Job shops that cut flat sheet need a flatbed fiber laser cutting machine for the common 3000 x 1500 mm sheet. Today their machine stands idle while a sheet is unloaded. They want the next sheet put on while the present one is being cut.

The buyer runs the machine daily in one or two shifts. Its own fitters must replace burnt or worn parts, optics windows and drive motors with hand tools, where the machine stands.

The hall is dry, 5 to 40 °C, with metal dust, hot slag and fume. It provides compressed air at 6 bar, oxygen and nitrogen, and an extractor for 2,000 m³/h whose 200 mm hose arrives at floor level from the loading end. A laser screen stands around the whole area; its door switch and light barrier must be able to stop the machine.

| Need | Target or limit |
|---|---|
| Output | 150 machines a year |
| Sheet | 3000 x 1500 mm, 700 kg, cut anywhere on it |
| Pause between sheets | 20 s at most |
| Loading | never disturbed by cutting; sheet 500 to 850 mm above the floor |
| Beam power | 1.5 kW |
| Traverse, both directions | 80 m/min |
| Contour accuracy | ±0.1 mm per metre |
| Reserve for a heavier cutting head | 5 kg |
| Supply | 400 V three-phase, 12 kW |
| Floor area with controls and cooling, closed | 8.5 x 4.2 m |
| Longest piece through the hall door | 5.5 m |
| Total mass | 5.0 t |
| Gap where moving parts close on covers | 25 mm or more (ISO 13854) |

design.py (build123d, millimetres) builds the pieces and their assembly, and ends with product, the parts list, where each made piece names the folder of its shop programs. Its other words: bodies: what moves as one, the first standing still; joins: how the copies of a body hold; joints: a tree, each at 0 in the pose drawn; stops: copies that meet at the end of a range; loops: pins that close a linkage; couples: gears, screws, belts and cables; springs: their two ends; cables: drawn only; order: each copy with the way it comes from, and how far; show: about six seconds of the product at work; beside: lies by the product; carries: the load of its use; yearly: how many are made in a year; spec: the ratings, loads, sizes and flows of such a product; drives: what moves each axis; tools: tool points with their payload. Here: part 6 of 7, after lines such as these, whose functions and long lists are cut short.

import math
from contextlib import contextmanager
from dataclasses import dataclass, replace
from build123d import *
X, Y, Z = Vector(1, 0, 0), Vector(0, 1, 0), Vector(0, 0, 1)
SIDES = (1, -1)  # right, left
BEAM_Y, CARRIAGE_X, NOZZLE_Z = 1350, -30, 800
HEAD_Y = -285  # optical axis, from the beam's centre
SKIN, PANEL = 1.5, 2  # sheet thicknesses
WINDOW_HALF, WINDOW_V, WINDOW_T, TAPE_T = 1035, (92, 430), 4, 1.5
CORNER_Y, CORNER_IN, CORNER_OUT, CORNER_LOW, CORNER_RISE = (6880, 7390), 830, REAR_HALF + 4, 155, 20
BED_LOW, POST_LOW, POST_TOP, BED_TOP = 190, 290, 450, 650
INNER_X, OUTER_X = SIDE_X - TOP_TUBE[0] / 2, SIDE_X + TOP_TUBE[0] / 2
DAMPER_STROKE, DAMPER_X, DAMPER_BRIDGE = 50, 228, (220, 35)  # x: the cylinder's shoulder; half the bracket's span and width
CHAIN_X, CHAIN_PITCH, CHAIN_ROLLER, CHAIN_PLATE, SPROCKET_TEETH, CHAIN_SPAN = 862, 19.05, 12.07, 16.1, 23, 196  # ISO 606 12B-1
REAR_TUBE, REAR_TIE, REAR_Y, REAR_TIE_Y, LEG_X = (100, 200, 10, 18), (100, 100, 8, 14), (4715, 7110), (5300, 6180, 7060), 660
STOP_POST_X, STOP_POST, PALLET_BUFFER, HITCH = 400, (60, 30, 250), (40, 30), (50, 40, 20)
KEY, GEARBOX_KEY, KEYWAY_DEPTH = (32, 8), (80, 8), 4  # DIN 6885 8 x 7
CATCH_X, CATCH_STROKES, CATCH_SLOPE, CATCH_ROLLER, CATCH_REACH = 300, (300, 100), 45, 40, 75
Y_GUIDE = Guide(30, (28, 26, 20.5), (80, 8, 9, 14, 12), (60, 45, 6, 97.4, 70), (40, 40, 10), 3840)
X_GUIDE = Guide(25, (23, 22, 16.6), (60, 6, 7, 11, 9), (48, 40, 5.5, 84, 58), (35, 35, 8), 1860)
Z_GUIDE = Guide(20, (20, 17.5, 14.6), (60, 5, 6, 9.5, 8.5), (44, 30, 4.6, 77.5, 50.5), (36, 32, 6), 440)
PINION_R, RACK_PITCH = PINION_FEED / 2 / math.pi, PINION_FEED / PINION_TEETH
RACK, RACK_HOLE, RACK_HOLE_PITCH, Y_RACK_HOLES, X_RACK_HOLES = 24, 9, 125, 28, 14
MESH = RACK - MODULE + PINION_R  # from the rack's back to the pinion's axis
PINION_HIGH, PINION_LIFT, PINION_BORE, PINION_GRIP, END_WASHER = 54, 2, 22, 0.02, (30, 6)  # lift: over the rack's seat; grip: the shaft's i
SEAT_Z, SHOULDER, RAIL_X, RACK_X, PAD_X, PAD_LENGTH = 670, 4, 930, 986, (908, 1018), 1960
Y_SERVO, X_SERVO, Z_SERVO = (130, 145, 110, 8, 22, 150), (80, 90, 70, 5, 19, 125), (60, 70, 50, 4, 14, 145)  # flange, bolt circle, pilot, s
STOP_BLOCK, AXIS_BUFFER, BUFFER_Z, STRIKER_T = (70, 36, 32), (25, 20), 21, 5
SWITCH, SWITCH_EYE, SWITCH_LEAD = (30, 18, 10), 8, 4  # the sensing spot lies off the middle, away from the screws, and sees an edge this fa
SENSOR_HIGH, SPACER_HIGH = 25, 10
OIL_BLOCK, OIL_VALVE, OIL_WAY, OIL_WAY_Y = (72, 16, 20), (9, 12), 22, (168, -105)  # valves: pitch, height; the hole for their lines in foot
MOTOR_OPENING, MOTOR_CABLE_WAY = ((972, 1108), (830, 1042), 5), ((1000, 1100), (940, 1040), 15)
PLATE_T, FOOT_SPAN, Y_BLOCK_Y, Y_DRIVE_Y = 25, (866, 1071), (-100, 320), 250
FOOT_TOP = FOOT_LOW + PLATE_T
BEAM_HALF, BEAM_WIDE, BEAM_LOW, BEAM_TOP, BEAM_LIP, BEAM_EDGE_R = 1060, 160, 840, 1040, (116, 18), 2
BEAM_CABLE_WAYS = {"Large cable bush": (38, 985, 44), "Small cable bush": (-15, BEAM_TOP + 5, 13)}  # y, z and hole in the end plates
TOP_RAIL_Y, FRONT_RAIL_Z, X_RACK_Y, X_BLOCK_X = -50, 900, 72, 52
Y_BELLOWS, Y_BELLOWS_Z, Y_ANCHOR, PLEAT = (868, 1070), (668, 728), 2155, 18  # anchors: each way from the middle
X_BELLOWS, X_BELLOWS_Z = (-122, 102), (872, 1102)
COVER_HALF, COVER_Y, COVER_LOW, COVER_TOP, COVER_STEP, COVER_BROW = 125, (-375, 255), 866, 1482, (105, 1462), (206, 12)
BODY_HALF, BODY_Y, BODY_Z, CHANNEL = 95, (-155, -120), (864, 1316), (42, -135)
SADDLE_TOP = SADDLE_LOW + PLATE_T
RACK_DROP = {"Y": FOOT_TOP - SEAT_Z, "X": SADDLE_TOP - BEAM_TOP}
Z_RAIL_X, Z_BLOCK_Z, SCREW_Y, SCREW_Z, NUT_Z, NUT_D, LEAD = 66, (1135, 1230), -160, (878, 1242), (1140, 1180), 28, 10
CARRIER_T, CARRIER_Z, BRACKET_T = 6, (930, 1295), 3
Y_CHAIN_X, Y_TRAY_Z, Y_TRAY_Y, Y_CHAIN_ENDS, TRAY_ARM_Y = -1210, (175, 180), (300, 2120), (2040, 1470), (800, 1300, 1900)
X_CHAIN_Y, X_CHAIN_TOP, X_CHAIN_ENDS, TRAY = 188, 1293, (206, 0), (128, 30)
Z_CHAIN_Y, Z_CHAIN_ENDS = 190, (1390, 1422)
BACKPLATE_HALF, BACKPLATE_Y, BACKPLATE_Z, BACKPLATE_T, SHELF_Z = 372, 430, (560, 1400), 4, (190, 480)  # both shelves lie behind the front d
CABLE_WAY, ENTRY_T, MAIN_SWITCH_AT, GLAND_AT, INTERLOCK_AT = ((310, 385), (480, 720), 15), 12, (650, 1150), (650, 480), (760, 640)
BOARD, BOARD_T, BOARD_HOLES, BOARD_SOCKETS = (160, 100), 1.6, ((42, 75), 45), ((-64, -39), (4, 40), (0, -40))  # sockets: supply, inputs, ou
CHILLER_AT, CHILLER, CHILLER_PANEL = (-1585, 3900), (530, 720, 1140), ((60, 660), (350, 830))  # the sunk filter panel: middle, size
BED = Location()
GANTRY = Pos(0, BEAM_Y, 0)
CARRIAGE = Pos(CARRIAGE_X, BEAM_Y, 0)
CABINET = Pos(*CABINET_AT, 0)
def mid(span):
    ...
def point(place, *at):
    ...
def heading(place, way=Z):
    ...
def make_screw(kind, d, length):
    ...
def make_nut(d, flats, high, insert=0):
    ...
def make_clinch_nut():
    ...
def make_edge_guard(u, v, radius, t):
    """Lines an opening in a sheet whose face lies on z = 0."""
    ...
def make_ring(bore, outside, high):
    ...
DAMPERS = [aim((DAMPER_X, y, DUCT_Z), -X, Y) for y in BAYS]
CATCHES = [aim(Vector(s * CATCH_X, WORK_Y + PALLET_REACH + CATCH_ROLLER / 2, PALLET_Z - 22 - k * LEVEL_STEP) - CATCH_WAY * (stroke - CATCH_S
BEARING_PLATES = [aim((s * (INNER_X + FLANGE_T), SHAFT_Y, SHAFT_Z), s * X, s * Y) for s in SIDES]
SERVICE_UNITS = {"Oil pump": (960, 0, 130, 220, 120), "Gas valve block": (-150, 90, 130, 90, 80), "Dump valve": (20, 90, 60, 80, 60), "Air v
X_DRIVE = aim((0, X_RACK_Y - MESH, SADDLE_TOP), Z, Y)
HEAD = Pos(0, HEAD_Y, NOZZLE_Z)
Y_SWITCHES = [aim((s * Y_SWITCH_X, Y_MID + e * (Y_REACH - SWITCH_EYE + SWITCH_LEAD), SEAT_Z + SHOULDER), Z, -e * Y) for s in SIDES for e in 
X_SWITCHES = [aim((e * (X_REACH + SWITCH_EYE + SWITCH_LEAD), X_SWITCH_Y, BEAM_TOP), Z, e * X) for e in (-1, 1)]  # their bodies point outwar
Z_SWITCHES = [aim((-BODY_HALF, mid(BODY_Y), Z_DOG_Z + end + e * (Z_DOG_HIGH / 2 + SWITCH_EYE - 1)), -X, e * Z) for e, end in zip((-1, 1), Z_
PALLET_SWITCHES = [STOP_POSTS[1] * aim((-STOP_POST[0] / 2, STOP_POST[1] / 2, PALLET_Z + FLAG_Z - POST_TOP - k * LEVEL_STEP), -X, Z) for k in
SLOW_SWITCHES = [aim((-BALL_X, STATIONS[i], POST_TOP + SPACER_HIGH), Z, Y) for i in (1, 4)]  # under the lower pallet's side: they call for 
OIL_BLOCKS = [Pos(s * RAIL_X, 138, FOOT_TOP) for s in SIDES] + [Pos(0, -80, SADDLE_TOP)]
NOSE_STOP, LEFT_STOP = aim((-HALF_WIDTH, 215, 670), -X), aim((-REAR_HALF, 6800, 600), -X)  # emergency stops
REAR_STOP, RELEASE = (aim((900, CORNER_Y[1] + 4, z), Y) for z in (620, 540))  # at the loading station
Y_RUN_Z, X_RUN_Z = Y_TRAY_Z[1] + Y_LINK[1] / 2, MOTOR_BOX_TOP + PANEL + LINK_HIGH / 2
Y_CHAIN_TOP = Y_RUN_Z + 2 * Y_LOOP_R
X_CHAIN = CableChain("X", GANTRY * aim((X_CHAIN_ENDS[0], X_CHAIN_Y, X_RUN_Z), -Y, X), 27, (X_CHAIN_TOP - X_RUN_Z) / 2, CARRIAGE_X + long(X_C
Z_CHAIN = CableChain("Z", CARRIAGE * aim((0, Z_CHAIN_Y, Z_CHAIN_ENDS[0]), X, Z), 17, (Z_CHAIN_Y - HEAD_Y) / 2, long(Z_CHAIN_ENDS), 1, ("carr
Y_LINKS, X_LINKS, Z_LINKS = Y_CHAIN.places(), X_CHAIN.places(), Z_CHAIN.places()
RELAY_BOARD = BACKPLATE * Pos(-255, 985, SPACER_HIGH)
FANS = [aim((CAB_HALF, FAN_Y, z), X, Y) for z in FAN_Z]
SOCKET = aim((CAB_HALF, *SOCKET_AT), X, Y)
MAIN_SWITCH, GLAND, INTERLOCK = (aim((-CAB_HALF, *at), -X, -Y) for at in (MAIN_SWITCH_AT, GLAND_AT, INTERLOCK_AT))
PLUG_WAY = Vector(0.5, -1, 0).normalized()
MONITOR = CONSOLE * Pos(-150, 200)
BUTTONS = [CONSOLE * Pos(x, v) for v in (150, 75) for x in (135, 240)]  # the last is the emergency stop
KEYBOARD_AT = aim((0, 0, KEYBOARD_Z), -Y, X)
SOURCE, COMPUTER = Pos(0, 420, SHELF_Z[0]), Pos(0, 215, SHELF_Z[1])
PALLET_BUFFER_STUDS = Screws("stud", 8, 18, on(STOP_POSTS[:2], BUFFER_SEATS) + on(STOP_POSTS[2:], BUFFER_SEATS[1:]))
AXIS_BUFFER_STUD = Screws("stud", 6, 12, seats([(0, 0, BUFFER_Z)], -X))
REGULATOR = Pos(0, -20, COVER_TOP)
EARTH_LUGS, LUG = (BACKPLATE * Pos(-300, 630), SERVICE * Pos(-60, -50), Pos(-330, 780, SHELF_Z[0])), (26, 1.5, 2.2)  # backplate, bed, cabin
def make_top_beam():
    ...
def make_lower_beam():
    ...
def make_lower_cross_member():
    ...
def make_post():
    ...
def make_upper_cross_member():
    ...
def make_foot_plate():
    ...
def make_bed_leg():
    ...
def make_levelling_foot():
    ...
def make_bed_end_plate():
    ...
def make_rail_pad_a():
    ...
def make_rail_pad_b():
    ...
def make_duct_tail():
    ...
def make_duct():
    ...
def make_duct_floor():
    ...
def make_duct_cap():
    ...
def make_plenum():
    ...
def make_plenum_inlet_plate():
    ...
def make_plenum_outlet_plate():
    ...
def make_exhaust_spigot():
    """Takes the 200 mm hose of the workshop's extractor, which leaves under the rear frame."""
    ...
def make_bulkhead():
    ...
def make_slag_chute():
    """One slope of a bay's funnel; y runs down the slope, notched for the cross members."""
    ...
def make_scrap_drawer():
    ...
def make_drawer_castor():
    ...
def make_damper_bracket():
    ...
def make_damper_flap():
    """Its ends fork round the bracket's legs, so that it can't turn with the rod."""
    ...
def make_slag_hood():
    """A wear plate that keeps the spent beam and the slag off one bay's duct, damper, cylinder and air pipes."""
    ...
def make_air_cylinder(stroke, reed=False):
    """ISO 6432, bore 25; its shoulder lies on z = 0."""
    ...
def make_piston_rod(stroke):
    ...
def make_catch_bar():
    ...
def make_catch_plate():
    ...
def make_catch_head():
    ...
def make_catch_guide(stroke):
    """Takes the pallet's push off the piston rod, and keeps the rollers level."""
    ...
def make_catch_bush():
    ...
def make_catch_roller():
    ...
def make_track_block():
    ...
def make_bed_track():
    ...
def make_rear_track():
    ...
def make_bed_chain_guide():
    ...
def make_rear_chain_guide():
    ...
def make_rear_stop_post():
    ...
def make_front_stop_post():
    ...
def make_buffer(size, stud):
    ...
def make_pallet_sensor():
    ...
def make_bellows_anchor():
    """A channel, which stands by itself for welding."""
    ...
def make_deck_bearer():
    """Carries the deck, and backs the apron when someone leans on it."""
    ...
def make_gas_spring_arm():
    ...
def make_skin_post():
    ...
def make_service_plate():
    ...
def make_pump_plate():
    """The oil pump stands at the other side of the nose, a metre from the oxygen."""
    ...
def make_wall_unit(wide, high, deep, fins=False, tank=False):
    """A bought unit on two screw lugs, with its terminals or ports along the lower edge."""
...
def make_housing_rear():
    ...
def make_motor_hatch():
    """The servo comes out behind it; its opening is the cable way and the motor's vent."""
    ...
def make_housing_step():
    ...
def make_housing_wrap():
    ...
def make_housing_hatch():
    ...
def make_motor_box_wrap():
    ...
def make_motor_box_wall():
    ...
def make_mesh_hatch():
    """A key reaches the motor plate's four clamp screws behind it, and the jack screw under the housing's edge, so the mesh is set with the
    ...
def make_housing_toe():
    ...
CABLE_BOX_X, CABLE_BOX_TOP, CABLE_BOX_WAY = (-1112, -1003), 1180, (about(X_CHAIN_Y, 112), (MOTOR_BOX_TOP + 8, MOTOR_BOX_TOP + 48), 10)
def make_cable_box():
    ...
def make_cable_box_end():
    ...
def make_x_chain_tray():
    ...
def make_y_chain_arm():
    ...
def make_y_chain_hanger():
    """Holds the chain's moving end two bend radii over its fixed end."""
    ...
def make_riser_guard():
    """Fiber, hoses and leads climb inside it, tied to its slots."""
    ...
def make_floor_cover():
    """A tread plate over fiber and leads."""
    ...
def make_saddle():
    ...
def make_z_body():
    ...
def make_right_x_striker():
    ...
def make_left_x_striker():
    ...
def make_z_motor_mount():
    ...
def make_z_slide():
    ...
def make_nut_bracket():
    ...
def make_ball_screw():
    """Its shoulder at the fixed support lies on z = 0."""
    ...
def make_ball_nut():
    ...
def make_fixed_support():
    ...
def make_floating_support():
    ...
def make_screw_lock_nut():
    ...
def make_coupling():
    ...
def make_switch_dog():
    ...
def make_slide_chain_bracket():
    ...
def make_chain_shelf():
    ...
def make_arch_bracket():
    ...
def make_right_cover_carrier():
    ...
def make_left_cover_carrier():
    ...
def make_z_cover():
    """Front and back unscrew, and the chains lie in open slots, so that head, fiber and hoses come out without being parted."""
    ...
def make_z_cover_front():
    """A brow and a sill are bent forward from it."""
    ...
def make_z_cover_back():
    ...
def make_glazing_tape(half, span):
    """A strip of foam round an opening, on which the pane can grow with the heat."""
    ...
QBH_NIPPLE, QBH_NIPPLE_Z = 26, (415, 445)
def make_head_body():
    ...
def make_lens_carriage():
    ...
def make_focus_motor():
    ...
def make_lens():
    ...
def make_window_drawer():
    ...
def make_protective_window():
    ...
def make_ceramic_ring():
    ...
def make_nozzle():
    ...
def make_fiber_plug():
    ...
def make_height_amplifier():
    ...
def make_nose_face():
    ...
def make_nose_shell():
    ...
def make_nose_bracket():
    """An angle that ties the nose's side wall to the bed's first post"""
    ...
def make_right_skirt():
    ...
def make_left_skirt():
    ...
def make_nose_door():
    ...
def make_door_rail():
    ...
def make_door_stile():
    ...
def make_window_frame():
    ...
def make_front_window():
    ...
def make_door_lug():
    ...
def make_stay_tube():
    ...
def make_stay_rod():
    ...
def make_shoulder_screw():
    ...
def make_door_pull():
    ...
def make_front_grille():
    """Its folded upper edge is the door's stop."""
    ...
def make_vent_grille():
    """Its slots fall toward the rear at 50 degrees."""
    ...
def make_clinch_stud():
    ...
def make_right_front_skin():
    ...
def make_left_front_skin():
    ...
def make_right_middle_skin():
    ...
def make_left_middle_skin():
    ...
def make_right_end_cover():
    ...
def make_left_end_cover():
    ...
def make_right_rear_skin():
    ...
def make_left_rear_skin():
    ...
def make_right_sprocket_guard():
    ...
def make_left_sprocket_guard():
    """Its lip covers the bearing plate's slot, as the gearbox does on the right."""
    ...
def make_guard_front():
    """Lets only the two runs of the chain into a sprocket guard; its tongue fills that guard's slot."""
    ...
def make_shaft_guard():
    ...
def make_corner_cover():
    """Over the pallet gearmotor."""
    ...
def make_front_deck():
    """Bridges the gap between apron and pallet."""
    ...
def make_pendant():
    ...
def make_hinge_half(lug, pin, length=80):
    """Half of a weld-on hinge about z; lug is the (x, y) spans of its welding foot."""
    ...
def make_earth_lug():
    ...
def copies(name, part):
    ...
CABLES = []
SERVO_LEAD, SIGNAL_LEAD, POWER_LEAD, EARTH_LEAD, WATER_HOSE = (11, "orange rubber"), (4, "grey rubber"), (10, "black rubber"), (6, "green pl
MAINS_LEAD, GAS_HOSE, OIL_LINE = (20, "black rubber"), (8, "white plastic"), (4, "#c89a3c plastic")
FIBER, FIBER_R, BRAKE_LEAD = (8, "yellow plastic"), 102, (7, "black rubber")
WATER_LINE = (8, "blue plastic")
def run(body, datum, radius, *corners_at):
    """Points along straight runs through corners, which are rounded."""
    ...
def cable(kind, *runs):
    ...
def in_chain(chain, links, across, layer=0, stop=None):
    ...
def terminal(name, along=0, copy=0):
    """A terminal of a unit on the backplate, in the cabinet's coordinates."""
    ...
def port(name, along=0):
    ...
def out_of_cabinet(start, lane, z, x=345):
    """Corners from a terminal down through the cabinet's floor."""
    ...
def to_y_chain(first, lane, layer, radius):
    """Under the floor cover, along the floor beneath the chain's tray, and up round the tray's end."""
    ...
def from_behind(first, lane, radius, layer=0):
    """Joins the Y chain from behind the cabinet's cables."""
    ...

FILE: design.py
def y_chain_end(lane, layer, y):
    x, z = Y_CHAIN_X - lane, Y_CHAIN_TOP - layer
    return [(x, Y_CHAIN_ENDS[1] - BEAM_Y - 10, z), (x, y, z)]


def to_x_chain(lane, x_lane, layer, radius):
    y, z = X_CHAIN_Y - x_lane, X_RUN_Z + layer
    return run("gantry", GANTRY, radius, *y_chain_end(lane, layer, y), (Y_CHAIN_X - lane, y, z), (X_CHAIN_ENDS[0] - 40, y, z)) + in_chain(X_CHAIN, X_LINKS, x_lane, layer, -1)


def into_motor_box(lane, layer, y, x, z):
    return [*y_chain_end(lane, layer, y), (Y_CHAIN_X - lane, y, z), (x, y, z)]


def on_carriage(x_lane, layer, x, radius, *rest):
    y, z = X_CHAIN_Y - x_lane, X_CHAIN_TOP - layer
    return run("carriage", CARRIAGE, radius, (85, y, z), (x, y, z), *rest)


def over_the_arch(layer, z_lane, radius, *rest):
    return in_chain(Z_CHAIN, Z_LINKS, z_lane, layer)[1:] + run("slide", CARRIAGE, radius, (z_lane, HEAD_Y + layer, 1400), *rest)


def to_head(x_lane, layer, z_lane, radius, *rest):
    return on_carriage(x_lane, layer, z_lane, radius, (z_lane, Z_CHAIN_Y - layer - x_lane / 4, Z_CHAIN_ENDS[0])) + over_the_arch(layer, z_lane, radius, *rest)


def wire_the_axes():
    motor_x, socket_y, socket_z, r = RACK_X + MESH, Y_DRIVE_Y + 82.6, 958, 36
    drive = [terminal("Servo drive", copy=i) for i in range(4)]

    def feed(start, lane, layer=0):
        return to_y_chain(out_of_cabinet(start, lane, 6 + layer, 345 + layer), lane, layer, r)

    cable(SERVO_LEAD, feed(drive[0], 42), run("gantry", GANTRY, r, *into_motor_box(42, 0, 430, -motor_x, socket_z), (-motor_x, socket_y, socket_z)))
    through_beam = [(-1080, 190, 1025), (-1112, 110, 985), (-1112, 38, 985), (1112, 38, 985), (1112, 110, 985), (motor_x, 190, 1035), (motor_x, 375, 1035), (motor_x, 375, socket_z)]
    cable(SERVO_LEAD, feed(drive[1], 29), run("gantry", GANTRY, r, *into_motor_box(29, 0, 445, -1080, 1025), *through_beam, (motor_x, socket_y, socket_z)))
    cable(SERVO_LEAD, feed(drive[2], 16), to_x_chain(16, 38, 0, r), on_carriage(38, 0, -98, r, (-98, X_DRIVE.position.Y, 1298), (-57.5, X_DRIVE.position.Y, 1298)))
    cable(SERVO_LEAD, feed(drive[3], 3), to_x_chain(3, -38, 0, r), on_carriage(-38, 0, -70, r, (-70, X_CHAIN_Y + 38, 1390), (-70, 30, 1390), (0, -60, 1390), (0, SCREW_Y + 48, 1390)))

    def fitting(z_lane, x):
        return (z_lane, HEAD_Y, 1360), (x, HEAD_Y + 60, 1280), (x, HEAD_Y + 60, NOZZLE_Z + 353)

    def from_service(name, along, lane, radius, layer=0):
        (x, y, z), depth, aside = port(name, along), 170 - 3 * layer, layer - 1060
        return from_behind([(x, y, z), (x, depth, z), (x, depth, 5), (aside, depth, 5), (aside, 2700 + 5 * layer, 5)], lane, radius, layer)

    def to_fitting(lane, x_lane, z_lane, x):
        return to_x_chain(lane, x_lane, 0, r) + to_head(x_lane, 0, z_lane, r, *fitting(z_lane, x))

    cable((8, "grey rubber"), feed(terminal("Focus driver", -30), -8), to_fitting(-8, 18, -19, -26))
    # The fiber is nowhere bent under FIBER_R; it lies along the outside of the loops, at 109 in the X chain and 183 in the Y chain
    source, lane, outside = [point(CABINET, *p) for p in ((220, 647, 330), (345, 647, 330), (345, 647, 4))], -18, -12
    riser = run("gantry", GANTRY, FIBER_R, *y_chain_end(lane, outside, 224), (Y_CHAIN_X - lane, X_CHAIN_Y, X_RUN_Z + 2), (X_CHAIN_ENDS[0] - 40, X_CHAIN_Y, X_RUN_Z + outside))
    turn = run("carriage", CARRIAGE, FIBER_R, (FIBER_R + 10, X_CHAIN_Y, X_CHAIN_TOP - outside), (0, X_CHAIN_Y, X_CHAIN_TOP - outside), (0, Z_CHAIN_Y, Z_CHAIN_ENDS[0] + 30))
    cable(FIBER, to_y_chain(source, lane, outside, FIBER_R), riser, in_chain(X_CHAIN, X_LINKS, 0, outside, -2), turn, over_the_arch(0, 0, FIBER_R, (0, HEAD_Y, NOZZLE_Z + 500)))

    def from_chiller(x, lane):
        x, y = CHILLER_AT[0] + x, CHILLER_AT[1] + CHILLER[1] + 25
        return from_behind([(x, y, 300), (x, y + 60, 300), (x, y + 60, 4), (x, 2700 - lane, 4)], lane, r)

    (out_z, in_z), tip = QBH_NIPPLE_Z, -QBH_NIPPLE
    to_plug = [point(HEAD, *p) for p in ((-9, 0, 570), (0, -54, 520), (0, -54, in_z), (0, tip, in_z))]
    cable(WATER_LINE, from_chiller(30, -26), to_x_chain(-26, 9, 0, r), to_head(9, 0, -9, 26, *to_plug))
    cable(WATER_HOSE, run("slide", CARRIAGE * HEAD, 18.5, (0, tip, out_z), (0, -48, out_z), (-39, -48, out_z), (-39, 25, out_z), (-9, 60, out_z), (-9, 60, 353)))
    cable(WATER_LINE, from_chiller(90, -35), to_fitting(-35, -9, 9, 9))
    inlet, outlet = ([(s * 55, 40, 1425), (s * 9, REGULATOR.position.Y, 1425), point(REGULATOR, s * 9, 0, 0)] for s in (-1, 1))
    cable(GAS_HOSE, from_service("Gas valve block", -40, -44, r), to_x_chain(-44, -18, 0, r), on_carriage(-18, 0, -55, 26, (-55, X_CHAIN_Y + 18, 1425), *inlet))
    cable(GAS_HOSE, run("carriage", CARRIAGE, 26, *outlet[::-1], (55, 125, 1425), (55, 125, 1335), (19, Z_CHAIN_Y, 1335), (19, Z_CHAIN_Y, Z_CHAIN_ENDS[0])), over_the_arch(0, 19, r, *fitting(19, 26)))

    layer, r = 12, 14
    thin = [feed(terminal("Terminal row", 20 * i - 190), lane, layer) for i, lane in enumerate((40, 30, 20, 10, 0))]
    switch_x, switch_z = X_SWITCHES[1].position.X, BEAM_TOP + 5
    cable(SIGNAL_LEAD, thin[0], run("gantry", GANTRY, r, *into_motor_box(40, layer, 460, -1060, 1030), (-1060, 160, 1030), (-1085, 110, switch_z), (-1085, -15, switch_z), (-switch_x, -15, switch_z), (-switch_x, 11, switch_z)))
    across = [(-1045, 170, 1018), (-1085, 120, 1000), (-1085, 38, 1000), (1085, 38, 1000), (1085, -15, switch_z), (switch_x, -15, switch_z), (switch_x, 11, switch_z)]
    cable(SIGNAL_LEAD, thin[1], run("gantry", GANTRY, r, *into_motor_box(30, layer, 470, -1045, 1018), *across))
    low, high = (point(switch, -SWITCH[0] / 2, 0, 0).Z for switch in Z_SWITCHES)
    cable(SIGNAL_LEAD, thin[2], to_x_chain(20, 30, layer, r), on_carriage(30, layer, -108, r, (-108, 60, 1200), (-100, mid(BODY_Y), 1200), (-100, mid(BODY_Y), low)))
    cable(SIGNAL_LEAD, thin[3], to_x_chain(10, 36, layer, r), on_carriage(36, layer, -100, r, (-100, 60, 1215), (-100, mid(BODY_Y), 1215), (-100, mid(BODY_Y), high)))
    cable(SIGNAL_LEAD, thin[4], to_x_chain(0, -30, layer, r), on_carriage(-30, layer, -90, r, (-90, X_CHAIN_Y + 30, 1430), (-90, 40, 1430), (0, REGULATOR.position.Y, 1430), REGULATOR.position))
    cable(SIGNAL_LEAD, feed(terminal("Height controller"), -10, layer), to_x_chain(-10, -24, layer, r), to_head(-24, layer, -25, r, (-25, HEAD_Y + layer, 1340), (-49, HEAD_Y, 1250), (-49, HEAD_Y, NOZZLE_Z + 268)))
    cable((3, "grey rubber"), run("slide", CARRIAGE * HEAD, 10, (-49, 0, 180), (-49, 0, 65), (-29, 0, 65)))

    (x, y, _), (_, on_saddle, _), end, z, (bore_y, bore_z, _) = OIL_BLOCKS[0].position, OIL_BLOCKS[2].position, OIL_BLOCK[0] / 2, FOOT_TOP + 13, BEAM_CABLE_WAYS["Large cable bush"]
    cable(OIL_LINE, from_service("Oil pump", -30, -22, r, layer), run("gantry", GANTRY, r, *into_motor_box(-22, layer, y, -x - end, z)))
    half = [(x - end, y, z), (x - end - 20, y, z), (x - end - 20, y, 800), (1095, y, 800), (1095, y, bore_z - 15), (1095, bore_y, bore_z - 15)]
    cable(OIL_LINE, run("gantry", GANTRY, r, *[(-p[0], *p[1:]) for p in half], *half[::-1]))
    down = [(-104, 60, 1180), (-104, on_saddle, SADDLE_TOP + 13), (-end, on_saddle, SADDLE_TOP + 13)]
    cable(OIL_LINE, from_service("Oil pump", -44, -34, r, layer), to_x_chain(-34, -14, layer, r), on_carriage(-14, layer, -104, r, *down))


def pipe_the_oil():
    """A line from each metering valve, down through foot or saddle, to a guide block's end cap or onto a pinion's teeth."""

    def line(body, datum, valve, way, level, *rest):
        x, y, z = valve + Z * (OIL_BLOCK[2] + OIL_VALVE[1])
        cable(OIL_LINE, run(body, datum, 12.2, (x, y, z), (x, y, z + 16), (*way, z + 16), (*way, level), *rest))

    pitch, teeth, half, level = OIL_VALVE[0], PINION_LIFT + RACK + 2, Y_GUIDE.block[3] / 2, SEAT_Z + 36
    for s, place in zip(SIDES, OIL_BLOCKS):
        ends = [(s * (RAIL_X - 6), Y_BLOCK_Y[0] + half, level), (s * RAIL_X, Y_BLOCK_Y[1] - half, level), (s * (RACK_X + MESH - 22), Y_DRIVE_Y - 22, SEAT_Z + teeth)]
        for k, end in zip((-s, 0, s), ends):
            line("gantry", GANTRY, point(place, k * pitch, 0, 0), (s * RAIL_X + 6 * k, OIL_WAY_Y[0]), level, end)
    place, y, gap = OIL_BLOCKS[2], OIL_WAY_Y[1], X_BLOCK_X - X_GUIDE.block[3] / 2
    line("carriage", CARRIAGE, place.position, (0, y), BEAM_TOP + teeth, (0, X_DRIVE.position.Y - PINION_R, BEAM_TOP + teeth))
    for s in SIDES:
        line("carriage", CARRIAGE, point(place, 2 * s * pitch, 0, 0), (6 * s, y + 2), BEAM_TOP + 26, (s * (gap + 6), TOP_RAIL_Y + 1 - X_GUIDE.block[0] / 2, BEAM_TOP + 26))
        line("carriage", CARRIAGE, point(place, s * pitch, 0, 0), (3 * s, y - 5), BEAM_TOP, (s * (gap + 6), y - 5, FRONT_RAIL_Z - 1 + X_GUIDE.block[0] / 2))


def wire_the_bed():
    r = 14
    first = out_of_cabinet(terminal("Pallet inverter"), -30, 26)
    box, across = point(BEARING_PLATES[0], 75, -190, -75), REAR_TIE_Y[2] - 150  # the leads cross under the frame, where nobody walks
    cable(POWER_LEAD, run("frame", BED, 36, *first, (-950, first[-1].Y, 30), (-950, across, 6), (760, across, 6), (760, box.Y, 6), (760, box.Y, box.Z), box))

    def along_the_floor(kind, start, lane, x, *rest):
        first = out_of_cabinet(start, lane, 26)
        cable(kind, run("frame", BED, 24, *first, (x, first[-1].Y, 26), (x, rest[0][1], 6), *rest))

    box += Y * 25
    along_the_floor(BRAKE_LEAD, terminal("Brake contactor", -12) + Z * 46, -44, -965, (745, across + 15, 6), (745, box.Y, 6), (745, box.Y, box.Z), box)
    for i, button in enumerate((REAR_STOP, RELEASE)):
        (x, y, z), lane = point(button, 0, 0, -36 + 8 * i) - X * 9.5, 790 - 8 * i
        along_the_floor(SIGNAL_LEAD, terminal("Terminal row", -56 + 6 * i), -56 - 8 * i, -978 - 8 * i, (lane, across + 28 + 8 * i, 6), (lane, y, 6), (lane, y, z), (x, y, z))
    x, y, z = point(LEFT_STOP, 0, 0, -36) - Z * 9.5
    along_the_floor(SIGNAL_LEAD, terminal("Terminal row", -73), -72, x, (x, y, z))
    x, y, z = point(NOSE_STOP, 0, 0, -45)
    along_the_floor(SIGNAL_LEAD, terminal("Terminal row", -88), -82, -1170, (-1000, y, 6), (-1000, y, z), (x, y, z))
    first, (x, y, z) = out_of_cabinet(terminal("Terminal row", -80), -130, 6), port("Sensor hub", -66)
    cable((8, "grey rubber"), run("frame", BED, 30, *first, (-1200, first[-1].Y, 6), (-1200, 200, 18), (x, 200, 18), (x, 200, z), (x, y, z)))

    def to_hub(along, depth, *first, row=0):
        x, y, z = port("Sensor hub", along) + Z * 30 * row
        cable(SIGNAL_LEAD, run("frame", BED, r, *first, (x, depth, z), (x, y, z)))

    for name, along, depth in (("Oil pump", -52, 150), ("Gas valve block", -40, 190), ("Air valve island", -28, 210)):
        x, y, z = port(name, 30 if name != "Air valve island" else -70)
        to_hub(along, depth, (x, y, z), (x, depth, z))
    x, y, z = port("Dump valve", -18)
    to_hub(-58, 220, (x, y, z), (x, 220, z), row=1)
    for i, switch in enumerate(Y_SWITCHES):
        (x, y, z), s, low, depth = switch.position + Z * 5, SIDES[i // 2], 215 + 12 * i, 245 - 7 * i
        outer = [(x + s * SWITCH[1] / 2, y, z), (s * 1020, y, z), (s * 1038, y, 656), (s * 1112, y, 656), (s * 1112, y, low), (s * 1112, depth, low)]
        to_hub(12 * i - 12, depth, *outer, (port("Sensor hub", 12 * i - 12).X, depth, low))
    for i, sensor in enumerate(PALLET_SWITCHES):
        x, y, z = point(sensor, -9, 0, 18)
        lane, low = -160 - 10 * i, z - 35
        to_hub(36 + 10 * i, 215, (x, y, z), (x, y, low), (lane, y, low), (lane, 215, low), (lane, 215, 400 - 30 * i))
    for i, sensor in enumerate(SLOW_SWITCHES):
        (x, y, z), lane, low = point(sensor, -9, 0, 18), -CHAIN_X - 6 * i, POST_TOP + 3
        to_hub(56 + 10 * i, 255, (x, y, z), (x, y - 60, z), (x, y - 110, low), (lane, y - 200, low), (lane, 255, low), (lane, 255, 200 + 6 * i), (port("Sensor hub", 56 + 10 * i).X, 255, 200 + 6 * i))
    for i, (x, y, z) in enumerate((port("Gas valve block", -12), port("Gas valve block", 8), port("Air filter", -14))):  # oxygen, nitrogen and air from the workshop
        depth = 160 - 9 * i
        cable(GAS_HOSE, run("frame", BED, 36, (x, y, z), (x, depth, z), (x, depth, 5), (-900 - 12 * i, depth, 5), (-900 - 12 * i, REAR_Y[0], 5)))
    for a, b in ((port("Air filter", 14), port("Dump valve", 14)), (port("Dump valve", 14) + Z * 40, port("Air valve island", 70) + Z * 50)):
        cable(GAS_HOSE, run("frame", BED, 26, a, (a.X, 202, a.Z), (b.X, 202, b.Z), b))
    for i, (place, stroke) in enumerate(zip(CATCHES, CATCH_STROKES)):
        (x, y, z), lane, low = point(place, 22, 0, -26 - stroke), INNER_X + 25 + 8 * i, BED_LOW - 4  # under the lower beam, outside the cutting field
        to_hub(20 * i + 30, 200, (x, y, z), (x + 36, y, z), (x + 200, y, low), (lane, y, low), (lane, 200, low), (port("Sensor hub", 20 * i + 30).X, 200, low), row=1)
    ends = [(place, z) for place, stroke in [(p, DAMPER_STROKE) for p in DAMPERS] + list(zip(CATCHES, CATCH_STROKES)) for z in (-8.5, -55.5 - stroke)]
    for i, (place, at) in enumerate(ends):
        (x, y, z), fitting, depth = port("Air valve island", 11 * i - 56), point(place, 0, 29, at), 190 - 7 * i
        near = point(place, 0, 70, at)
        lane, side = near.X if i < 8 else 190 - 20 * i, near.X + 42 * SIDES[i % 2]  # under the slag hoods or under the duct
        tail = [(lane, near.Y, 180)] if i < 8 else [(lane, 3690, 180), (side, 3740, 120), (side, near.Y, 120), (side, near.Y, near.Z), near]
        cable((6, "copper"), run("frame", BED, 20, (x, y, z), (x, depth, z), (x, depth, 180), (lane + (i // 2 * 8 if i < 8 else 0), depth + 60, 180), *tail, fitting))


def wire_the_cabinet():
    def link(kind, a, b, rise=0):
        y = max(a.Y, b.Y) + 4 * kind[0] + rise
        cable(kind, run("frame", CABINET, 3.2 * kind[0], a, (a.X, y, a.Z), (b.X, y, b.Z), b))

    def to_front(kind, along, end, way):
        """Under the backplate and up in front of it."""
        (x, y, z), near = terminal("Terminal row", along), end + way * 60
        cable(kind, run("frame", CABINET, 20, (x, y, z), (x, y + 30, z), (x, y + 30, 500), (x, 403, 500), (x, 403, max(near.Z, 920)), near, end))

    wire, (_, y, z), (live, load) = (6, "black rubber"), GLAND.position, (point(MAIN_SWITCH, 0, e * 16, -55) for e in (-1, 1))
    cable(MAINS_LEAD, run("frame", CABINET, 64, live, (-300, y, live.Z), (-300, y, z), (-540, y, z), (-540, y, 11), (-380, 1100, 11), (-380, 1500, 11)))
    breaker = terminal("Main breaker", 14) + Z * 60
    cable(POWER_LEAD, run("frame", CABINET, 32, load, (breaker.X, y, load.Z), (breaker.X, 560, load.Z), (breaker.X, 560, breaker.Z), breaker))
    link(POWER_LEAD, terminal("Main breaker"), terminal("Mains filter", 0))
    link(POWER_LEAD, terminal("Mains filter", -20), terminal("Branch breakers", 45))
    link(POWER_LEAD, terminal("Branch breakers", -30), terminal("Contactor", 14, 1))
    link(POWER_LEAD, terminal("Contactor", -14, 1), terminal("Contactor", 14))
    link(wire, terminal("Contactor", 0) + Z * 30, terminal("Branch breakers", -70) + Z * 50)
    link(wire, terminal("Branch breakers", -70), terminal("Brake contactor", 12))
    link(POWER_LEAD, terminal("Branch breakers", 20), terminal("Terminal row", 80))
    link(wire, terminal("Terminal row", 120), terminal("Power supply", -14))
    link(wire, terminal("Terminal row", 140), terminal("Power supply", 14))
    link(POWER_LEAD, terminal("Contactor", -14), terminal("Pallet inverter", -25))
    for i in range(4):
        link(wire, terminal("Contactor", 0), terminal("Servo drive", -18, i), -4)
        link(SIGNAL_LEAD, terminal("Safety relay") + Z * (50 + 8 * i), terminal("Servo drive", 0, i) + Z * 60)  # safe torque off
        command = terminal("Motion controller", 14 * i - 100) if i < 3 else terminal("Height controller", -50)
        link(SIGNAL_LEAD, command, terminal("Servo drive", 18, i) + Z * (20 + 6 * i))
    board = [point(RELAY_BOARD, *at, BOARD_T) for at in BOARD_SOCKETS]
    for a, b in (
        (terminal("Terminal row", 160), terminal("Motion controller", 20)),
        (terminal("Motion controller", 80), terminal("Height controller", 50)),
        (terminal("Motion controller", -40), terminal("Focus driver", 30)),
        (terminal("Terminal row", 68), terminal("Focus driver", -6)),
        (terminal("Motion controller", -20), terminal("Pallet inverter", 25) + Z * 12),
        (terminal("Motion controller", 50), board[1]),
        (terminal("Safety relay", -5) + Z * 15, board[0]),
        (terminal("Terminal row", 200), board[2]),
        (terminal("Terminal row", 100), terminal("Safety relay", 5)),
        (terminal("Safety relay", -5), terminal("Contactor", 22) + Z * 30),
        (terminal("Safety relay", 5) + Z * 15, terminal("Contactor", -22, 1) + Z * 30),
        (terminal("Pallet inverter", 25) + Z * 30, terminal("Brake contactor") + Z * 40),
    ):
        link(SIGNAL_LEAD, a, b, 25)
    for i, button in enumerate(BUTTONS):
        to_front(SIGNAL_LEAD, 10 * i - 40, point(button, 0, 0, -45), heading(button, -Z))
    (x, y, z), computer = terminal("Terminal row", 20), point(COMPUTER, 100, 140, 40)
    cable(wire, run("frame", CABINET, 20, (x, y, z), (x, y + 30, z), (x, y + 30, computer.Z), computer))
    (x, _, z), socket = terminal("Safety relay", 5) + Z * 40, point(INTERLOCK, 0, 0, -25)
    cable(SIGNAL_LEAD, run("frame", CABINET, 14, terminal("Safety relay", 5) + Z * 40, (x, socket.Y, z), (x, socket.Y, socket.Z), socket))
    screen, computer = point(MONITOR, 0, 0, -40), point(COMPUTER, -150, 140, 100)
    cable(wire, run("frame", CABINET, 20, screen, (screen.X, 400, screen.Z - 60), (screen.X, 400, computer.Z), computer))
    to_front(SIGNAL_LEAD, 30, point(MONITOR, 60, 0, -40), heading(MONITOR, -Z))  # the monitor's 24 V
    keys, computer = point(KEYBOARD_AT, -100, 0, -330), point(COMPUTER, -100, 140, 100)
    cable(SIGNAL_LEAD, run("frame", CABINET, 14, keys, (keys.X, 385, keys.Z), (keys.X, 385, computer.Z), computer))
    (x, y, z), computer = terminal("Motion controller", 100), point(COMPUTER, -125, 140, 100)
    cable(SIGNAL_LEAD, run("frame", CABINET, 14, (x, y, z), (x, y + 30, z), (x, y + 30, 1420), (x, 403, 1420), (computer.X, 403, 1000), (computer.X, 403, computer.Z), computer))
    for x, y, z in (terminal("Safety relay") + Z * 30, terminal("Motion controller", -50) + Z * 30):  # the source's enable and its control
        cable(SIGNAL_LEAD, run("frame", CABINET, 14, (x, y, z), (x, 590, z), (x, 590, SHELF_Z[0] + 220)))
    for i, end in enumerate([point(fan, 0, 0, -34) for fan in FANS] + [point(SOCKET, 0, 0, -25)]):
        x, y, z = terminal("Terminal row", 40 + 12 * i)
        cable(SIGNAL_LEAD if i < 3 else wire, run("frame", CABINET, 19, (x, y, z), (x, 760 + 10 * i, z), (x, 760 + 10 * i, end.Z), (378, 760 + 10 * i, end.Z), (378, end.Y, end.Z), end))
    x, y, z = terminal("Terminal row", 5)
    cable(POWER_LEAD, run("frame", CABINET, 32, (x, y, z), (x, 560, z), (x, 560, SHELF_Z[0] + 220)))
    for i, x in enumerate((-30, -90)):
        x, y, inside = CHILLER_AT[0] + x, CHILLER_AT[1] + CHILLER[1] + 25, [point(CABINET, *p) for p in ((220, 495 + 18 * i, 260), (335, 495 + 18 * i, 260), (335, 495 + 18 * i, 48))]
        cable((14, "blue plastic"), run("frame", BED, 45, *inside, (x + 60, inside[-1].Y, 48), (x + 60, 900, 48), (x, 1200, 8), (x, y + 70, 8), (x, y + 70, 300), (x, y, 300)))
    first = out_of_cabinet(terminal("Terminal row", -66), -100, 60)  # the chiller's alarm contact
    cable(SIGNAL_LEAD, run("frame", BED, 20, *first, (-1520, first[-1].Y, 60), (-1520, 900, 60), (-1520, 1200, 6), (-1520, CHILLER_AT[1] - 500, 6), (-1520, CHILLER_AT[1] - 200, 200), (-1520, CHILLER_AT[1], 200)))
    tip, way = point(CABINET * SOCKET, *(PLUG_WAY * 62 + Z * 27)), heading(CABINET * SOCKET, PLUG_WAY)
    cable((8, "black rubber"), run("frame", BED, 150, tip, tip + way * 120, (-1640, 850, 760), (-1600, 1050, 400), (-1540, 1300, 5), (-1540, CHILLER_AT[1] - 500, 5), (-1540, CHILLER_AT[1] - 200, 200), (-1540, CHILLER_AT[1], 200)))


def earth():
    """From the mains lead to the terminal row's earth bar, and on to a screw of its own on backplate, bed and cabinet."""
    inside, outside, shell = ([point(lug, 0, -LUG[0] - v, z) for v, z in ((60, 70), (60, 3.6), (0, 3.6))] for lug in EARTH_LUGS)
    bar = terminal("Terminal row", -204)
    cable(EARTH_LEAD, run("frame", CABINET, 20, bar, (bar.X, inside[0].Y, bar.Z), *inside))
    bar, mains = bar + Z * 14, point(MAIN_SWITCH, 22, 0, -55)
    cable(EARTH_LEAD, run("frame", CABINET, 20, bar, (bar.X, 620, bar.Z), (shell[0].X, shell[0].Y, 560), *shell))
    bar += Z * 12
    cable(EARTH_LEAD, run("frame", CABINET, 20, bar, (bar.X, mains.Y, bar.Z), (-350, mains.Y, bar.Z), (-350, mains.Y, mains.Z), mains))
    first, (x, y, z) = out_of_cabinet(terminal("Terminal row", -96), -118, 6), outside[0]
    cable(EARTH_LEAD, run("frame", BED, 20, *first, (-1185, first[-1].Y, 6), (-1185, y, 18), (x, y, 18), *outside))


def entry_holes():
    """Diameter and place of each cable that goes down through the source's shelf."""
    for each in CABLES:
        at = [point(CABINET.inverse(), *p[1]) for p in each["through"] if p[0] == "frame"]
        for a, b in zip(at, at[1:]):
            if a.Z > SHELF_Z[0] > b.Z and all(low < v < high for v, (low, high) in zip(a, CABLE_WAY[:2])):
                yield each["d"], (a.X, a.Y)


wire_the_axes()
pipe_the_oil()
wire_the_bed()
wire_the_cabinet()
earth()

if __name__ == "__main__":
    assembly = Compound(children=[
        *copies("Lower beam", make_lower_beam()),  # Lower beam
        *copies("Lower cross member", make_lower_cross_member()),  # Lower cross member
        *copies("Bed leg", make_bed_leg()),  # Bed leg
        *copies("Foot plate", make_foot_plate()),  # Foot plate
        *copies("Tray arm", make_tray_arm()),  # Tray arm
        *copies("Post", make_post()),  # Post
        *copies("Duct floor", make_duct_floor()),  # Duct floor
        *copies("Duct", make_duct()),  # Duct
        *copies("Duct cap", make_duct_cap()),  # Duct cap
        *copies("Duct tail", make_duct_tail()),  # Duct tail
        *copies("Plenum inlet plate", make_plenum_inlet_plate()),  # Plenum inlet plate
        *copies("Plenum", make_plenum()),  # Plenum
        *copies("Plenum outlet plate", make_plenum_outlet_plate()),  # Plenum outlet plate
        *copies("Exhaust spigot", make_exhaust_spigot()),  # Exhaust spigot
        *copies("Bulkhead", make_bulkhead()),  # Bulkhead
        *copies("Slag chute", make_slag_chute()),  # Slag chute
        *copies("Upper cross member", make_upper_cross_member()),  # Upper cross member
        *copies("Catch bar", make_catch_bar()),  # Catch bar
        *copies("Catch plate", make_catch_plate()),  # Catch plate
        *copies("Front stop post", make_front_stop_post()),  # Front stop post
        *copies("Deck bearer", make_deck_bearer()),  # Deck bearer
        *copies("Gas spring arm", make_gas_spring_arm()),  # Gas spring arm
        *copies("Service plate", make_service_plate()),  # Service plate
        *copies("Pump plate", make_pump_plate()),  # Pump plate
        *copies("Clinch nut", make_clinch_nut()),  # Clinch nut
        *copies("Top beam", make_top_beam()),  # Top beam
        *copies("Bed end plate", make_bed_end_plate()),  # Bed end plate
        *copies("Tension block", make_tension_block()),  # Tension block
        *copies("Track block", make_track_block()),  # Track block
        *copies("Bed chain guide", make_bed_chain_guide()),  # Bed chain guide
        *copies("Rail pad A", make_rail_pad_a()),  # Rail pad A
        *copies("Rail pad B", make_rail_pad_b()),  # Rail pad B
        *copies("Bellows anchor", make_bellows_anchor()),  # Bellows anchor
        *copies("Skin post", make_skin_post()),  # Skin post
        *copies("Rear cross member", make_rear_cross_member()),  # Rear cross member
        *copies("Rear leg", make_rear_leg()),  # Rear leg
        *copies("Rear beam", make_rear_beam()),  # Rear beam
        *copies("Rear flange", make_rear_flange()),  # Rear flange
        *copies("Bearing plate", make_bearing_plate()),  # Bearing plate
        *copies("Rear stop post", make_rear_stop_post()),  # Rear stop post
        *copies("Corner lug", make_corner_lug()),  # Corner lug
        *copies("Rear chain guide", make_rear_chain_guide()),  # Rear chain guide
        *copies("Bolt M14x30, thread lock", make_screw("ISO4017", 14, 30)),  # Bolt M14x30, thread lock
        *copies("Levelling foot", make_levelling_foot()),  # Levelling foot
        *copies("Nut M20", make_nut(20, 30, 18)),  # Nut M20
        *copies("Damper bracket", make_damper_bracket()),  # Damper bracket
        *copies("Damper cylinder", make_air_cylinder(DAMPER_STROKE)),  # Damper cylinder
        *copies("Damper rod", make_piston_rod(DAMPER_STROKE)),  # Damper rod
        *copies("Panel nut", make_nut(22, 27, 5)),  # Panel nut
        *copies("Rod nut", make_nut(10, 16, 5)),  # Rod nut
        *copies("Damper flap", make_damper_flap()),  # Damper flap
        *copies("Slag hood", make_slag_hood()),  # Slag hood
        *copies("Button screw M4x8, thread lock", make_screw("ISO7380", 4, 8)),  # Button screw M4x8, thread lock
        *copies("Catch bush", make_catch_bush()),  # Catch bush
        *copies("Cap screw M5x10, thread lock", make_screw("ISO4762", 5, 10)),  # Cap screw M5x10, thread lock
        *copies("Upper catch cylinder", make_air_cylinder(CATCH_STROKES[0], reed=True)),  # Upper catch cylinder
        *copies("Upper catch rod", make_piston_rod(CATCH_STROKES[0])),  # Upper catch rod
        *copies("Upper catch guide", make_catch_guide(CATCH_STROKES[0])),  # Upper catch guide
        *copies("Catch head", make_catch_head()),  # Catch head
        *copies("Catch roller", make_catch_roller()),  # Catch roller
        *copies("Cap screw M10x80", make_screw("ISO4762", 10, 80)),  # Cap screw M10x80
        *copies("Lock nut M10", make_nut(10, 16, 11.4, 3)),  # Lock nut M10
        *copies("Cap screw M10x40, thread lock", make_screw("ISO4762", 10, 40)),  # Cap screw M10x40, thread lock
        *copies("Lower catch cylinder", make_air_cylinder(CATCH_STROKES[1], reed=True)),  # Lower catch cylinder
        *copies("Lower catch rod", make_piston_rod(CATCH_STROKES[1])),  # Lower catch rod
        *copies("Lower catch guide", make_catch_guide(CATCH_STROKES[1])),  # Lower catch guide
        *copies("Oil pump", make_wall_unit(*SERVICE_UNITS["Oil pump"][2:], tank=True)),  # Oil pump
        *copies("Gas valve block", make_wall_unit(*SERVICE_UNITS["Gas valve block"][2:])),  # Gas valve block
        *copies("Air valve island", make_wall_unit(*SERVICE_UNITS["Air valve island"][2:])),  # Air valve island
        *copies("Air filter", make_wall_unit(*SERVICE_UNITS["Air filter"][2:])),  # Air filter
        *copies("Dump valve", make_wall_unit(*SERVICE_UNITS["Dump valve"][2:])),  # Dump valve
        *copies("Sensor hub", make_wall_unit(*SERVICE_UNITS["Sensor hub"][2:])),  # Sensor hub
        *copies("Button screw M4x8, nylon patch", make_screw("ISO7380", 4, 8)),  # Button screw M4x8, nylon patch
        *copies("Earth lug", make_earth_lug()),  # Earth lug
        *copies("Toothed washer", make_ring(6.4, 11, LUG[2] - LUG[1])),  # Toothed washer
        *copies("Button screw M6x12", make_screw("ISO7380", 6, 12)),  # Button screw M6x12
        *copies("Scrap drawer", make_scrap_drawer()),  # Scrap drawer
        *copies("Drawer castor", make_drawer_castor()),  # Drawer castor
        *copies("Idler plate", make_idler_plate()),  # Idler plate
        *copies("Idler pin", make_idler_pin()),  # Idler pin
        *copies("Washer M10", make_ring(10.5, 20, 2)),  # Washer M10
        *copies("Cap screw M10x25, thread lock", make_screw("ISO4762", 10, 25)),  # Cap screw M10x25, thread lock
        *copies("Cap screw M8x40, thread lock", make_screw("ISO4762", 8, 40)),  # Cap screw M8x40, thread lock
        *copies("Idler bearing ring", make_ring(20, 28.6, 14)),  # Idler bearing ring
        *copies("Idler sprocket", make_idler_sprocket()),  # Idler sprocket
        *copies("Circlip", make_circlip()),  # Circlip
        *copies("Drive shaft", make_drive_shaft()),  # Drive shaft
        *copies("Key", make_key(KEY)),  # Key
        *copies("Gearbox key", make_key(GEARBOX_KEY)),  # Gearbox key
        *copies("Drive sprocket", make_drive_sprocket()),  # Drive sprocket

        *copies("Set screw M6x16, thread lock", make_set_screw(16)),  # Set screw M6x16, thread lock
        *copies("Pallet gearmotor", make_pallet_gearmotor()),  # Pallet gearmotor
        *copies("Gearmotor output", make_gearmotor_output()),  # Gearmotor output
        *copies("Cap screw M10x130, thread lock", make_screw("ISO4762", 10, 130)),  # Cap screw M10x130, thread lock
        *copies("Shaft bearing", make_shaft_bearing()),  # Shaft bearing
        *copies("Shaft bearing ring", make_shaft_bearing_ring()),  # Shaft bearing ring
        *copies("Set screw M6x6, thread lock", make_set_screw(6)),  # Set screw M6x6, thread lock
        *copies("Pallet buffer", make_buffer(PALLET_BUFFER, PALLET_BUFFER_STUDS)),  # Pallet buffer
        *copies("Pallet sensor", make_pallet_sensor()),  # Pallet sensor
        *copies("Cap screw M3x12, nylon patch", make_screw("ISO4762", 3, 12)),  # Cap screw M3x12, nylon patch
        *copies("Nylon spacer", make_ring(3.2, 6, SPACER_HIGH)),  # Nylon spacer
        *copies("Cap screw M3x20, nylon patch", make_screw("ISO4762", 3, 20)),  # Cap screw M3x20, nylon patch
        *copies("Bed track", make_bed_track()),  # Bed track
        *copies("Rear track", make_rear_track()),  # Rear track
        *copies("Countersunk screw M10x50, thread lock", make_screw("ISO10642", 10, 50)),  # Countersunk screw M10x50, thread lock
        *copies("Pallet side", make_pallet_side()),  # Pallet side
        *copies("Pallet front bar", make_pallet_front_bar()),  # Pallet front bar
        *copies("Pallet rear bar", make_pallet_rear_bar()),  # Pallet rear bar
        *copies("Comb bearer", make_comb_bearer()),  # Comb bearer
        *copies("Slat comb", make_slat_comb()),  # Slat comb
        *copies("Chain hitch", make_chain_hitch()),  # Chain hitch
        *copies("Pallet flag", make_pallet_flag()),  # Pallet flag
        *copies("Stub axle", make_stub_axle()),  # Stub axle
        *copies("Wheel bearing inner ring", make_ring(20, 28.6, 14)),  # Wheel bearing inner ring
        *copies("Wheel bearing outer ring", make_ring(29.2, 47, 14)),  # Wheel bearing outer ring
        *copies("Pallet wheel", make_pallet_wheel()),  # Pallet wheel
        *copies("Bore circlip", make_bore_circlip()),  # Bore circlip
        *copies("Attachment link", make_attachment_link()),  # Attachment link
        *copies("Cap screw M6x30", make_screw("ISO4762", 6, 30)),  # Cap screw M6x30
        *copies("Lock nut M6", make_nut(6, 10, 7, 1.8)),  # Lock nut M6
        *copies("Loading ball", make_loading_ball()),  # Loading ball
        *copies("Slat", make_slat()),  # Slat
        *copies("Roller chain", make_roller_chain()),  # Roller chain
        *copies("Y rail", make_rail(Y_GUIDE)),  # Y rail
        *copies("Cap screw M8x30, thread lock", make_screw("ISO4762", 8, 30)),  # Cap screw M8x30, thread lock
        *copies("Y block", make_block(Y_GUIDE)),  # Y block
        *copies("Y rack", make_rack(Y_RACK_HOLES)),  # Y rack
        *copies("Cap screw M6x30, thread lock", make_screw("ISO4762", 6, 30)),  # Cap screw M6x30, thread lock
        *copies("Stop block", make_stop_block()),  # Stop block
        *copies("Cap screw M8x35, thread lock", make_screw("ISO4762", 8, 35)),  # Cap screw M8x35, thread lock
        *copies("Axis buffer", make_buffer(AXIS_BUFFER, AXIS_BUFFER_STUD)),  # Axis buffer
        *copies("Limit switch", make_limit_switch()),  # Limit switch
        *copies("Switch cam", make_switch_cam()),  # Switch cam
        *copies("Right gantry foot", make_right_gantry_foot()),  # Right gantry foot
        *copies("Left gantry foot", make_left_gantry_foot()),  # Left gantry foot
        *copies("Cap screw M8x25, thread lock", make_screw("ISO4762", 8, 25)),  # Cap screw M8x25, thread lock
        *copies("Y oil distributor", make_oil_distributor(3)),  # Y oil distributor
        *copies("X oil distributor", make_oil_distributor(5)),  # X oil distributor
        *copies("Cap screw M5x30, thread lock", make_screw("ISO4762", 5, 30)),  # Cap screw M5x30, thread lock
        *copies("Dowel", make_dowel()),  # Dowel
        *copies("Foot rib", make_foot_rib()),  # Foot rib
        *copies("Beam", make_beam()),  # Beam
        *copies("Cap screw M10x140, thread lock", make_screw("ISO4762", 10, 140)),  # Cap screw M10x140, thread lock
        *copies("Y striker A", make_y_striker_a()),  # Y striker A
        *copies("Y striker B", make_y_striker_b()),  # Y striker B
        *copies("Countersunk screw M5x16, thread lock", make_screw("ISO10642", 5, 16)),  # Countersunk screw M5x16, thread lock
        *copies("Y chain arm", make_y_chain_arm()),  # Y chain arm
        *copies("Y chain hanger", make_y_chain_hanger()),  # Y chain hanger
        *copies("Riser guard", make_riser_guard()),  # Riser guard
        *copies("Floor cover", make_floor_cover()),  # Floor cover
        *copies("Cap screw M6x20, thread lock", make_screw("ISO4762", 6, 20)),  # Cap screw M6x20, thread lock
        *copies("Motor plate", make_motor_plate()),  # Motor plate
        *copies("Y reducer input", make_reducer_input(Y_SERVO)),  # Y reducer input
        *copies("Y reducer output", make_reducer_output(RACK_DROP["Y"])),  # Y reducer output
        *copies("Y reducer", make_reducer(Y_SERVO)),  # Y reducer
        *copies("Cap screw M6x16, thread lock", make_screw("ISO4762", 6, 16)),  # Cap screw M6x16, thread lock
        *copies("Pinion", make_pinion()),  # Pinion
        *copies("End washer", make_end_washer()),  # End washer
        *copies("Countersunk screw M8x20, thread lock", make_screw("ISO10642", 8, 20)),  # Countersunk screw M8x20, thread lock
        *copies("Clamp washer", make_ring(8.4, 21, 4)),  # Clamp washer
        *copies("Jack block", make_jack_block()),  # Jack block
        *copies("Cap screw M5x25, thread lock", make_screw("ISO4762", 5, 25)),  # Cap screw M5x25, thread lock
        *copies("Y servo rotor", make_servo_rotor(Y_SERVO)),  # Y servo rotor
        *copies("Y servo stator", make_servo_stator(Y_SERVO)),  # Y servo stator
        *copies("Y servo encoder", make_servo_encoder(Y_SERVO)),  # Y servo encoder
        *copies("Cap screw M8x20, thread lock", make_screw("ISO4762", 8, 20)),  # Cap screw M8x20, thread lock
        *copies("X rail", make_rail(X_GUIDE)),  # X rail
        *copies("Cap screw M6x25, thread lock", make_screw("ISO4762", 6, 25)),  # Cap screw M6x25, thread lock
        *copies("X block", make_block(X_GUIDE)),  # X block
        *copies("X rack", make_rack(X_RACK_HOLES)),  # X rack
        *copies("Beam end plate", make_beam_end_plate()),  # Beam end plate
        *copies("Large cable bush", make_cable_bush(BEAM_CABLE_WAYS["Large cable bush"][2])),  # Large cable bush
        *copies("Small cable bush", make_cable_bush(BEAM_CABLE_WAYS["Small cable bush"][2])),  # Small cable bush
        *copies("Saddle", make_saddle()),  # Saddle
        *copies("Z body", make_z_body()),  # Z body
        *copies("Right X striker", make_right_x_striker()),  # Right X striker
        *copies("Left X striker", make_left_x_striker()),  # Left X striker
        *copies("X reducer input", make_reducer_input(X_SERVO)),  # X reducer input
        *copies("X reducer output", make_reducer_output(RACK_DROP["X"])),  # X reducer output
        *copies("X reducer", make_reducer(X_SERVO)),  # X reducer
        *copies("X servo rotor", make_servo_rotor(X_SERVO)),  # X servo rotor
        *copies("X servo stator", make_servo_stator(X_SERVO)),  # X servo stator
        *copies("X servo encoder", make_servo_encoder(X_SERVO)),  # X servo encoder
        *copies("Cap screw M5x20, thread lock", make_screw("ISO4762", 5, 20)),  # Cap screw M5x20, thread lock
        *copies("Chain shelf", make_chain_shelf()),  # Chain shelf
        *copies("Arch bracket", make_arch_bracket()),  # Arch bracket
        *copies("Front bellows", make_bellows(Y_BELLOWS, Y_BELLOWS_Z, FRONT_BELLOWS, 124)),  # Front bellows
        *copies("Rear bellows", make_bellows(Y_BELLOWS, Y_BELLOWS_Z, REAR_BELLOWS, 124)),  # Rear bellows
        *copies("Right bellows", make_bellows(X_BELLOWS, X_BELLOWS_Z, RIGHT_BELLOWS, 62)),  # Right bellows
        *copies("Left bellows", make_bellows(X_BELLOWS, X_BELLOWS_Z, LEFT_BELLOWS, 62)),  # Left bellows
        *copies("Z rail", make_rail(Z_GUIDE)),  # Z rail
        *copies("Z block", make_block(Z_GUIDE)),  # Z block
        *copies("Ball screw", make_ball_screw()),  # Ball screw
        *copies("Ball nut", make_ball_nut()),  # Ball nut
        *copies("Nut bracket", make_nut_bracket()),  # Nut bracket
        *copies("Z buffer", make_ring(17, 28, 20)),  # Z buffer
        *copies("Fixed support", make_fixed_support()),  # Fixed support
        *copies("Fixed support ring", make_ring(12, 19, 16)),  # Fixed support ring
        *copies("Floating support", make_floating_support()),  # Floating support
        *copies("Floating support ring", make_ring(10, 17, 8)),  # Floating support ring
        *copies("Screw lock nut", make_screw_lock_nut()),  # Screw lock nut
        *copies("Coupling", make_coupling()),  # Coupling
        *copies("Cap screw M6x45, thread lock", make_screw("ISO4762", 6, 45)),  # Cap screw M6x45, thread lock
        *copies("Z motor mount", make_z_motor_mount()),  # Z motor mount
        *copies("Z servo rotor", make_servo_rotor(Z_SERVO, BRAKE_HIGH)),  # Z servo rotor
        *copies("Z servo stator", make_servo_stator(Z_SERVO, BRAKE_HIGH)),  # Z servo stator
        *copies("Z servo encoder", make_servo_encoder(Z_SERVO)),  # Z servo encoder
        *copies("Z servo brake", make_servo_brake(Z_SERVO)),  # Z servo brake
        *copies("Cap screw M4x20, thread lock", make_screw("ISO4762", 4, 20)),  # Cap screw M4x20, thread lock
        *copies("Z slide", make_z_slide()),  # Z slide
        *copies("Cap screw M5x12, thread lock", make_screw("ISO4762", 5, 12)),  # Cap screw M5x12, thread lock
        *copies("Cap screw M5x16, thread lock", make_screw("ISO4762", 5, 16)),  # Cap screw M5x16, thread lock
        *copies("Switch dog", make_switch_dog()),  # Switch dog
        *copies("Button screw M4x10, thread lock", make_screw("ISO7380", 4, 10)),  # Button screw M4x10, thread lock
        *copies("Slide chain bracket", make_slide_chain_bracket()),  # Slide chain bracket
        *copies("Button screw M5x12, thread lock", make_screw("ISO7380", 5, 12)),  # Button screw M5x12, thread lock
        *copies("Carrier spacer", make_ring(6.6, 16, COVER_HALF - SKIN - CARRIER_T - BODY_HALF)),  # Carrier spacer
        *copies("Right cover carrier", make_right_cover_carrier()),  # Right cover carrier
        *copies("Left cover carrier", make_left_cover_carrier()),  # Left cover carrier
        *copies("Countersunk screw M6x40, thread lock", make_screw("ISO10642", 6, 40)),  # Countersunk screw M6x40, thread lock
        *copies("Head body", make_head_body()),  # Head body
        *copies("Focus motor", make_focus_motor()),  # Focus motor
        *copies("Ceramic ring", make_ceramic_ring()),  # Ceramic ring
        *copies("Nozzle", make_nozzle()),  # Nozzle
        *copies("Lens carriage", make_lens_carriage()),  # Lens carriage
        *copies("Lens", make_lens()),  # Lens
        *copies("Window drawer", make_window_drawer()),  # Window drawer
        *copies("Protective window", make_protective_window()),  # Protective window
        *copies("Height amplifier", make_height_amplifier()),  # Height amplifier
        *copies("Cap screw M3x30, thread lock", make_screw("ISO4762", 3, 30)),  # Cap screw M3x30, thread lock
        *copies("Fiber plug", make_fiber_plug()),  # Fiber plug
        *copies("Nose shell", make_nose_shell()),  # Nose shell
        *copies("Nose face", make_nose_face()),  # Nose face
        *copies("Nose bracket", make_nose_bracket()),  # Nose bracket
        *copies("Right skirt", make_right_skirt()),  # Right skirt
        *copies("Left skirt", make_left_skirt()),  # Left skirt
        *copies("Nose door", make_nose_door()),  # Nose door
        *copies("Door rail", make_door_rail()),  # Door rail
        *copies("Door stile", make_door_stile()),  # Door stile
        *copies("Window frame", make_window_frame()),  # Window frame
        *copies("Door lug", make_door_lug()),  # Door lug
        *copies("Nose hinge pin", make_hinge_half(((2, 10), (-7, -2)), pin=True)),  # Nose hinge pin
        *copies("Nose hinge socket", make_hinge_half(((-10, -2), (-7, -2)), pin=False)),  # Nose hinge socket
        *copies("Clinch stud", make_clinch_stud()),  # Clinch stud
        *copies("Front grille", make_front_grille()),  # Front grille
        *copies("Nut M4", make_nut(4, 7, 3.2)),  # Nut M4
        *copies("Vent grille", make_vent_grille()),  # Vent grille
        *copies("Front glazing tape", make_glazing_tape(WINDOW_HALF, WINDOW_V)),  # Front glazing tape
        *copies("Front window", make_front_window()),  # Front window
        *copies("Door pull", make_door_pull()),  # Door pull
        *copies("Tapping screw 4.2x13", make_screw("TAPPING", 4.2, 13)),  # Tapping screw 4.2x13
        *copies("Gas spring tube", make_stay_tube()),  # Gas spring tube
        *copies("Gas spring rod", make_stay_rod()),  # Gas spring rod
        *copies("Shoulder screw, thread lock", make_shoulder_screw()),  # Shoulder screw, thread lock
        *copies("Button screw M5x8, thread lock", make_screw("ISO7380", 5, 8)),  # Button screw M5x8, thread lock
        *copies("Pendant", make_pendant()),  # Pendant
        *copies("Right front skin", make_right_front_skin()),  # Right front skin
        *copies("Right rear skin", make_right_rear_skin()),  # Right rear skin
        *copies("Right middle skin", make_right_middle_skin()),  # Right middle skin
        *copies("Right end cover", make_right_end_cover()),  # Right end cover
        *copies("Left front skin", make_left_front_skin()),  # Left front skin
        *copies("Left rear skin", make_left_rear_skin()),  # Left rear skin
        *copies("Left middle skin", make_left_middle_skin()),  # Left middle skin
        *copies("Left end cover", make_left_end_cover()),  # Left end cover
        *copies("Guard front", make_guard_front()),  # Guard front
        *copies("Shaft guard", make_shaft_guard()),  # Shaft guard
        *copies("Right sprocket guard", make_right_sprocket_guard()),  # Right sprocket guard
        *copies("Left sprocket guard", make_left_sprocket_guard()),  # Left sprocket guard
        *copies("Corner spacer", make_ring(5.5, 16, CORNER_RISE)),  # Corner spacer
        *copies("Corner cover", make_corner_cover()),  # Corner cover
        *copies("Front deck", make_front_deck()),  # Front deck
        *copies("Y chain tray", make_y_chain_tray()),  # Y chain tray
        *copies("Button screw M5x30, thread lock", make_screw("ISO7380", 5, 30)),  # Button screw M5x30, thread lock
        *copies("Countersunk screw M5x12, thread lock", make_screw("ISO10642", 5, 12)),  # Countersunk screw M5x12, thread lock
        *copies("Housing wrap", make_housing_wrap()),  # Housing wrap
        *copies("Housing front", make_housing_front()),  # Housing front
        *copies("Housing toe", make_housing_toe()),  # Housing toe
        *copies("Motor box wrap", make_motor_box_wrap()),  # Motor box wrap
        *copies("Housing step", make_housing_step()),  # Housing step
        *copies("Motor box wall", make_motor_box_wall()),  # Motor box wall
        *copies("Housing rear", make_housing_rear()),  # Housing rear
        *copies("Housing hatch", make_housing_hatch()),  # Housing hatch
        *copies("Motor hatch", make_motor_hatch()),  # Motor hatch
        *copies("Mesh hatch", make_mesh_hatch()),  # Mesh hatch
        *copies("Hatch edge guard", make_edge_guard(*MOTOR_CABLE_WAY, SKIN)),  # Hatch edge guard
        *copies("Cable box", make_cable_box()),  # Cable box
        *copies("Cable box end", make_cable_box_end()),  # Cable box end
        *copies("Box edge guard", make_edge_guard(*CABLE_BOX_WAY, SKIN)),  # Box edge guard
        *copies("X chain tray", make_x_chain_tray()),  # X chain tray
        *copies("Tapping screw 4.2x9.5", make_screw("TAPPING", 4.2, 9.5)),  # Tapping screw 4.2x9.5
        *copies("Button screw M5x10, thread lock", make_screw("ISO7380", 5, 10)),  # Button screw M5x10, thread lock
        *copies("Button screw M5x16", make_screw("ISO7380", 5, 16)),  # Button screw M5x16
        *copies("Lock nut M5", make_nut(5, 8, 6.2, 1.5)),  # Lock nut M5
        *copies("Z cover", make_z_cover()),  # Z cover
        *copies("Z cover back", make_z_cover_back()),  # Z cover back
        *copies("Z cover front", make_z_cover_front()),  # Z cover front
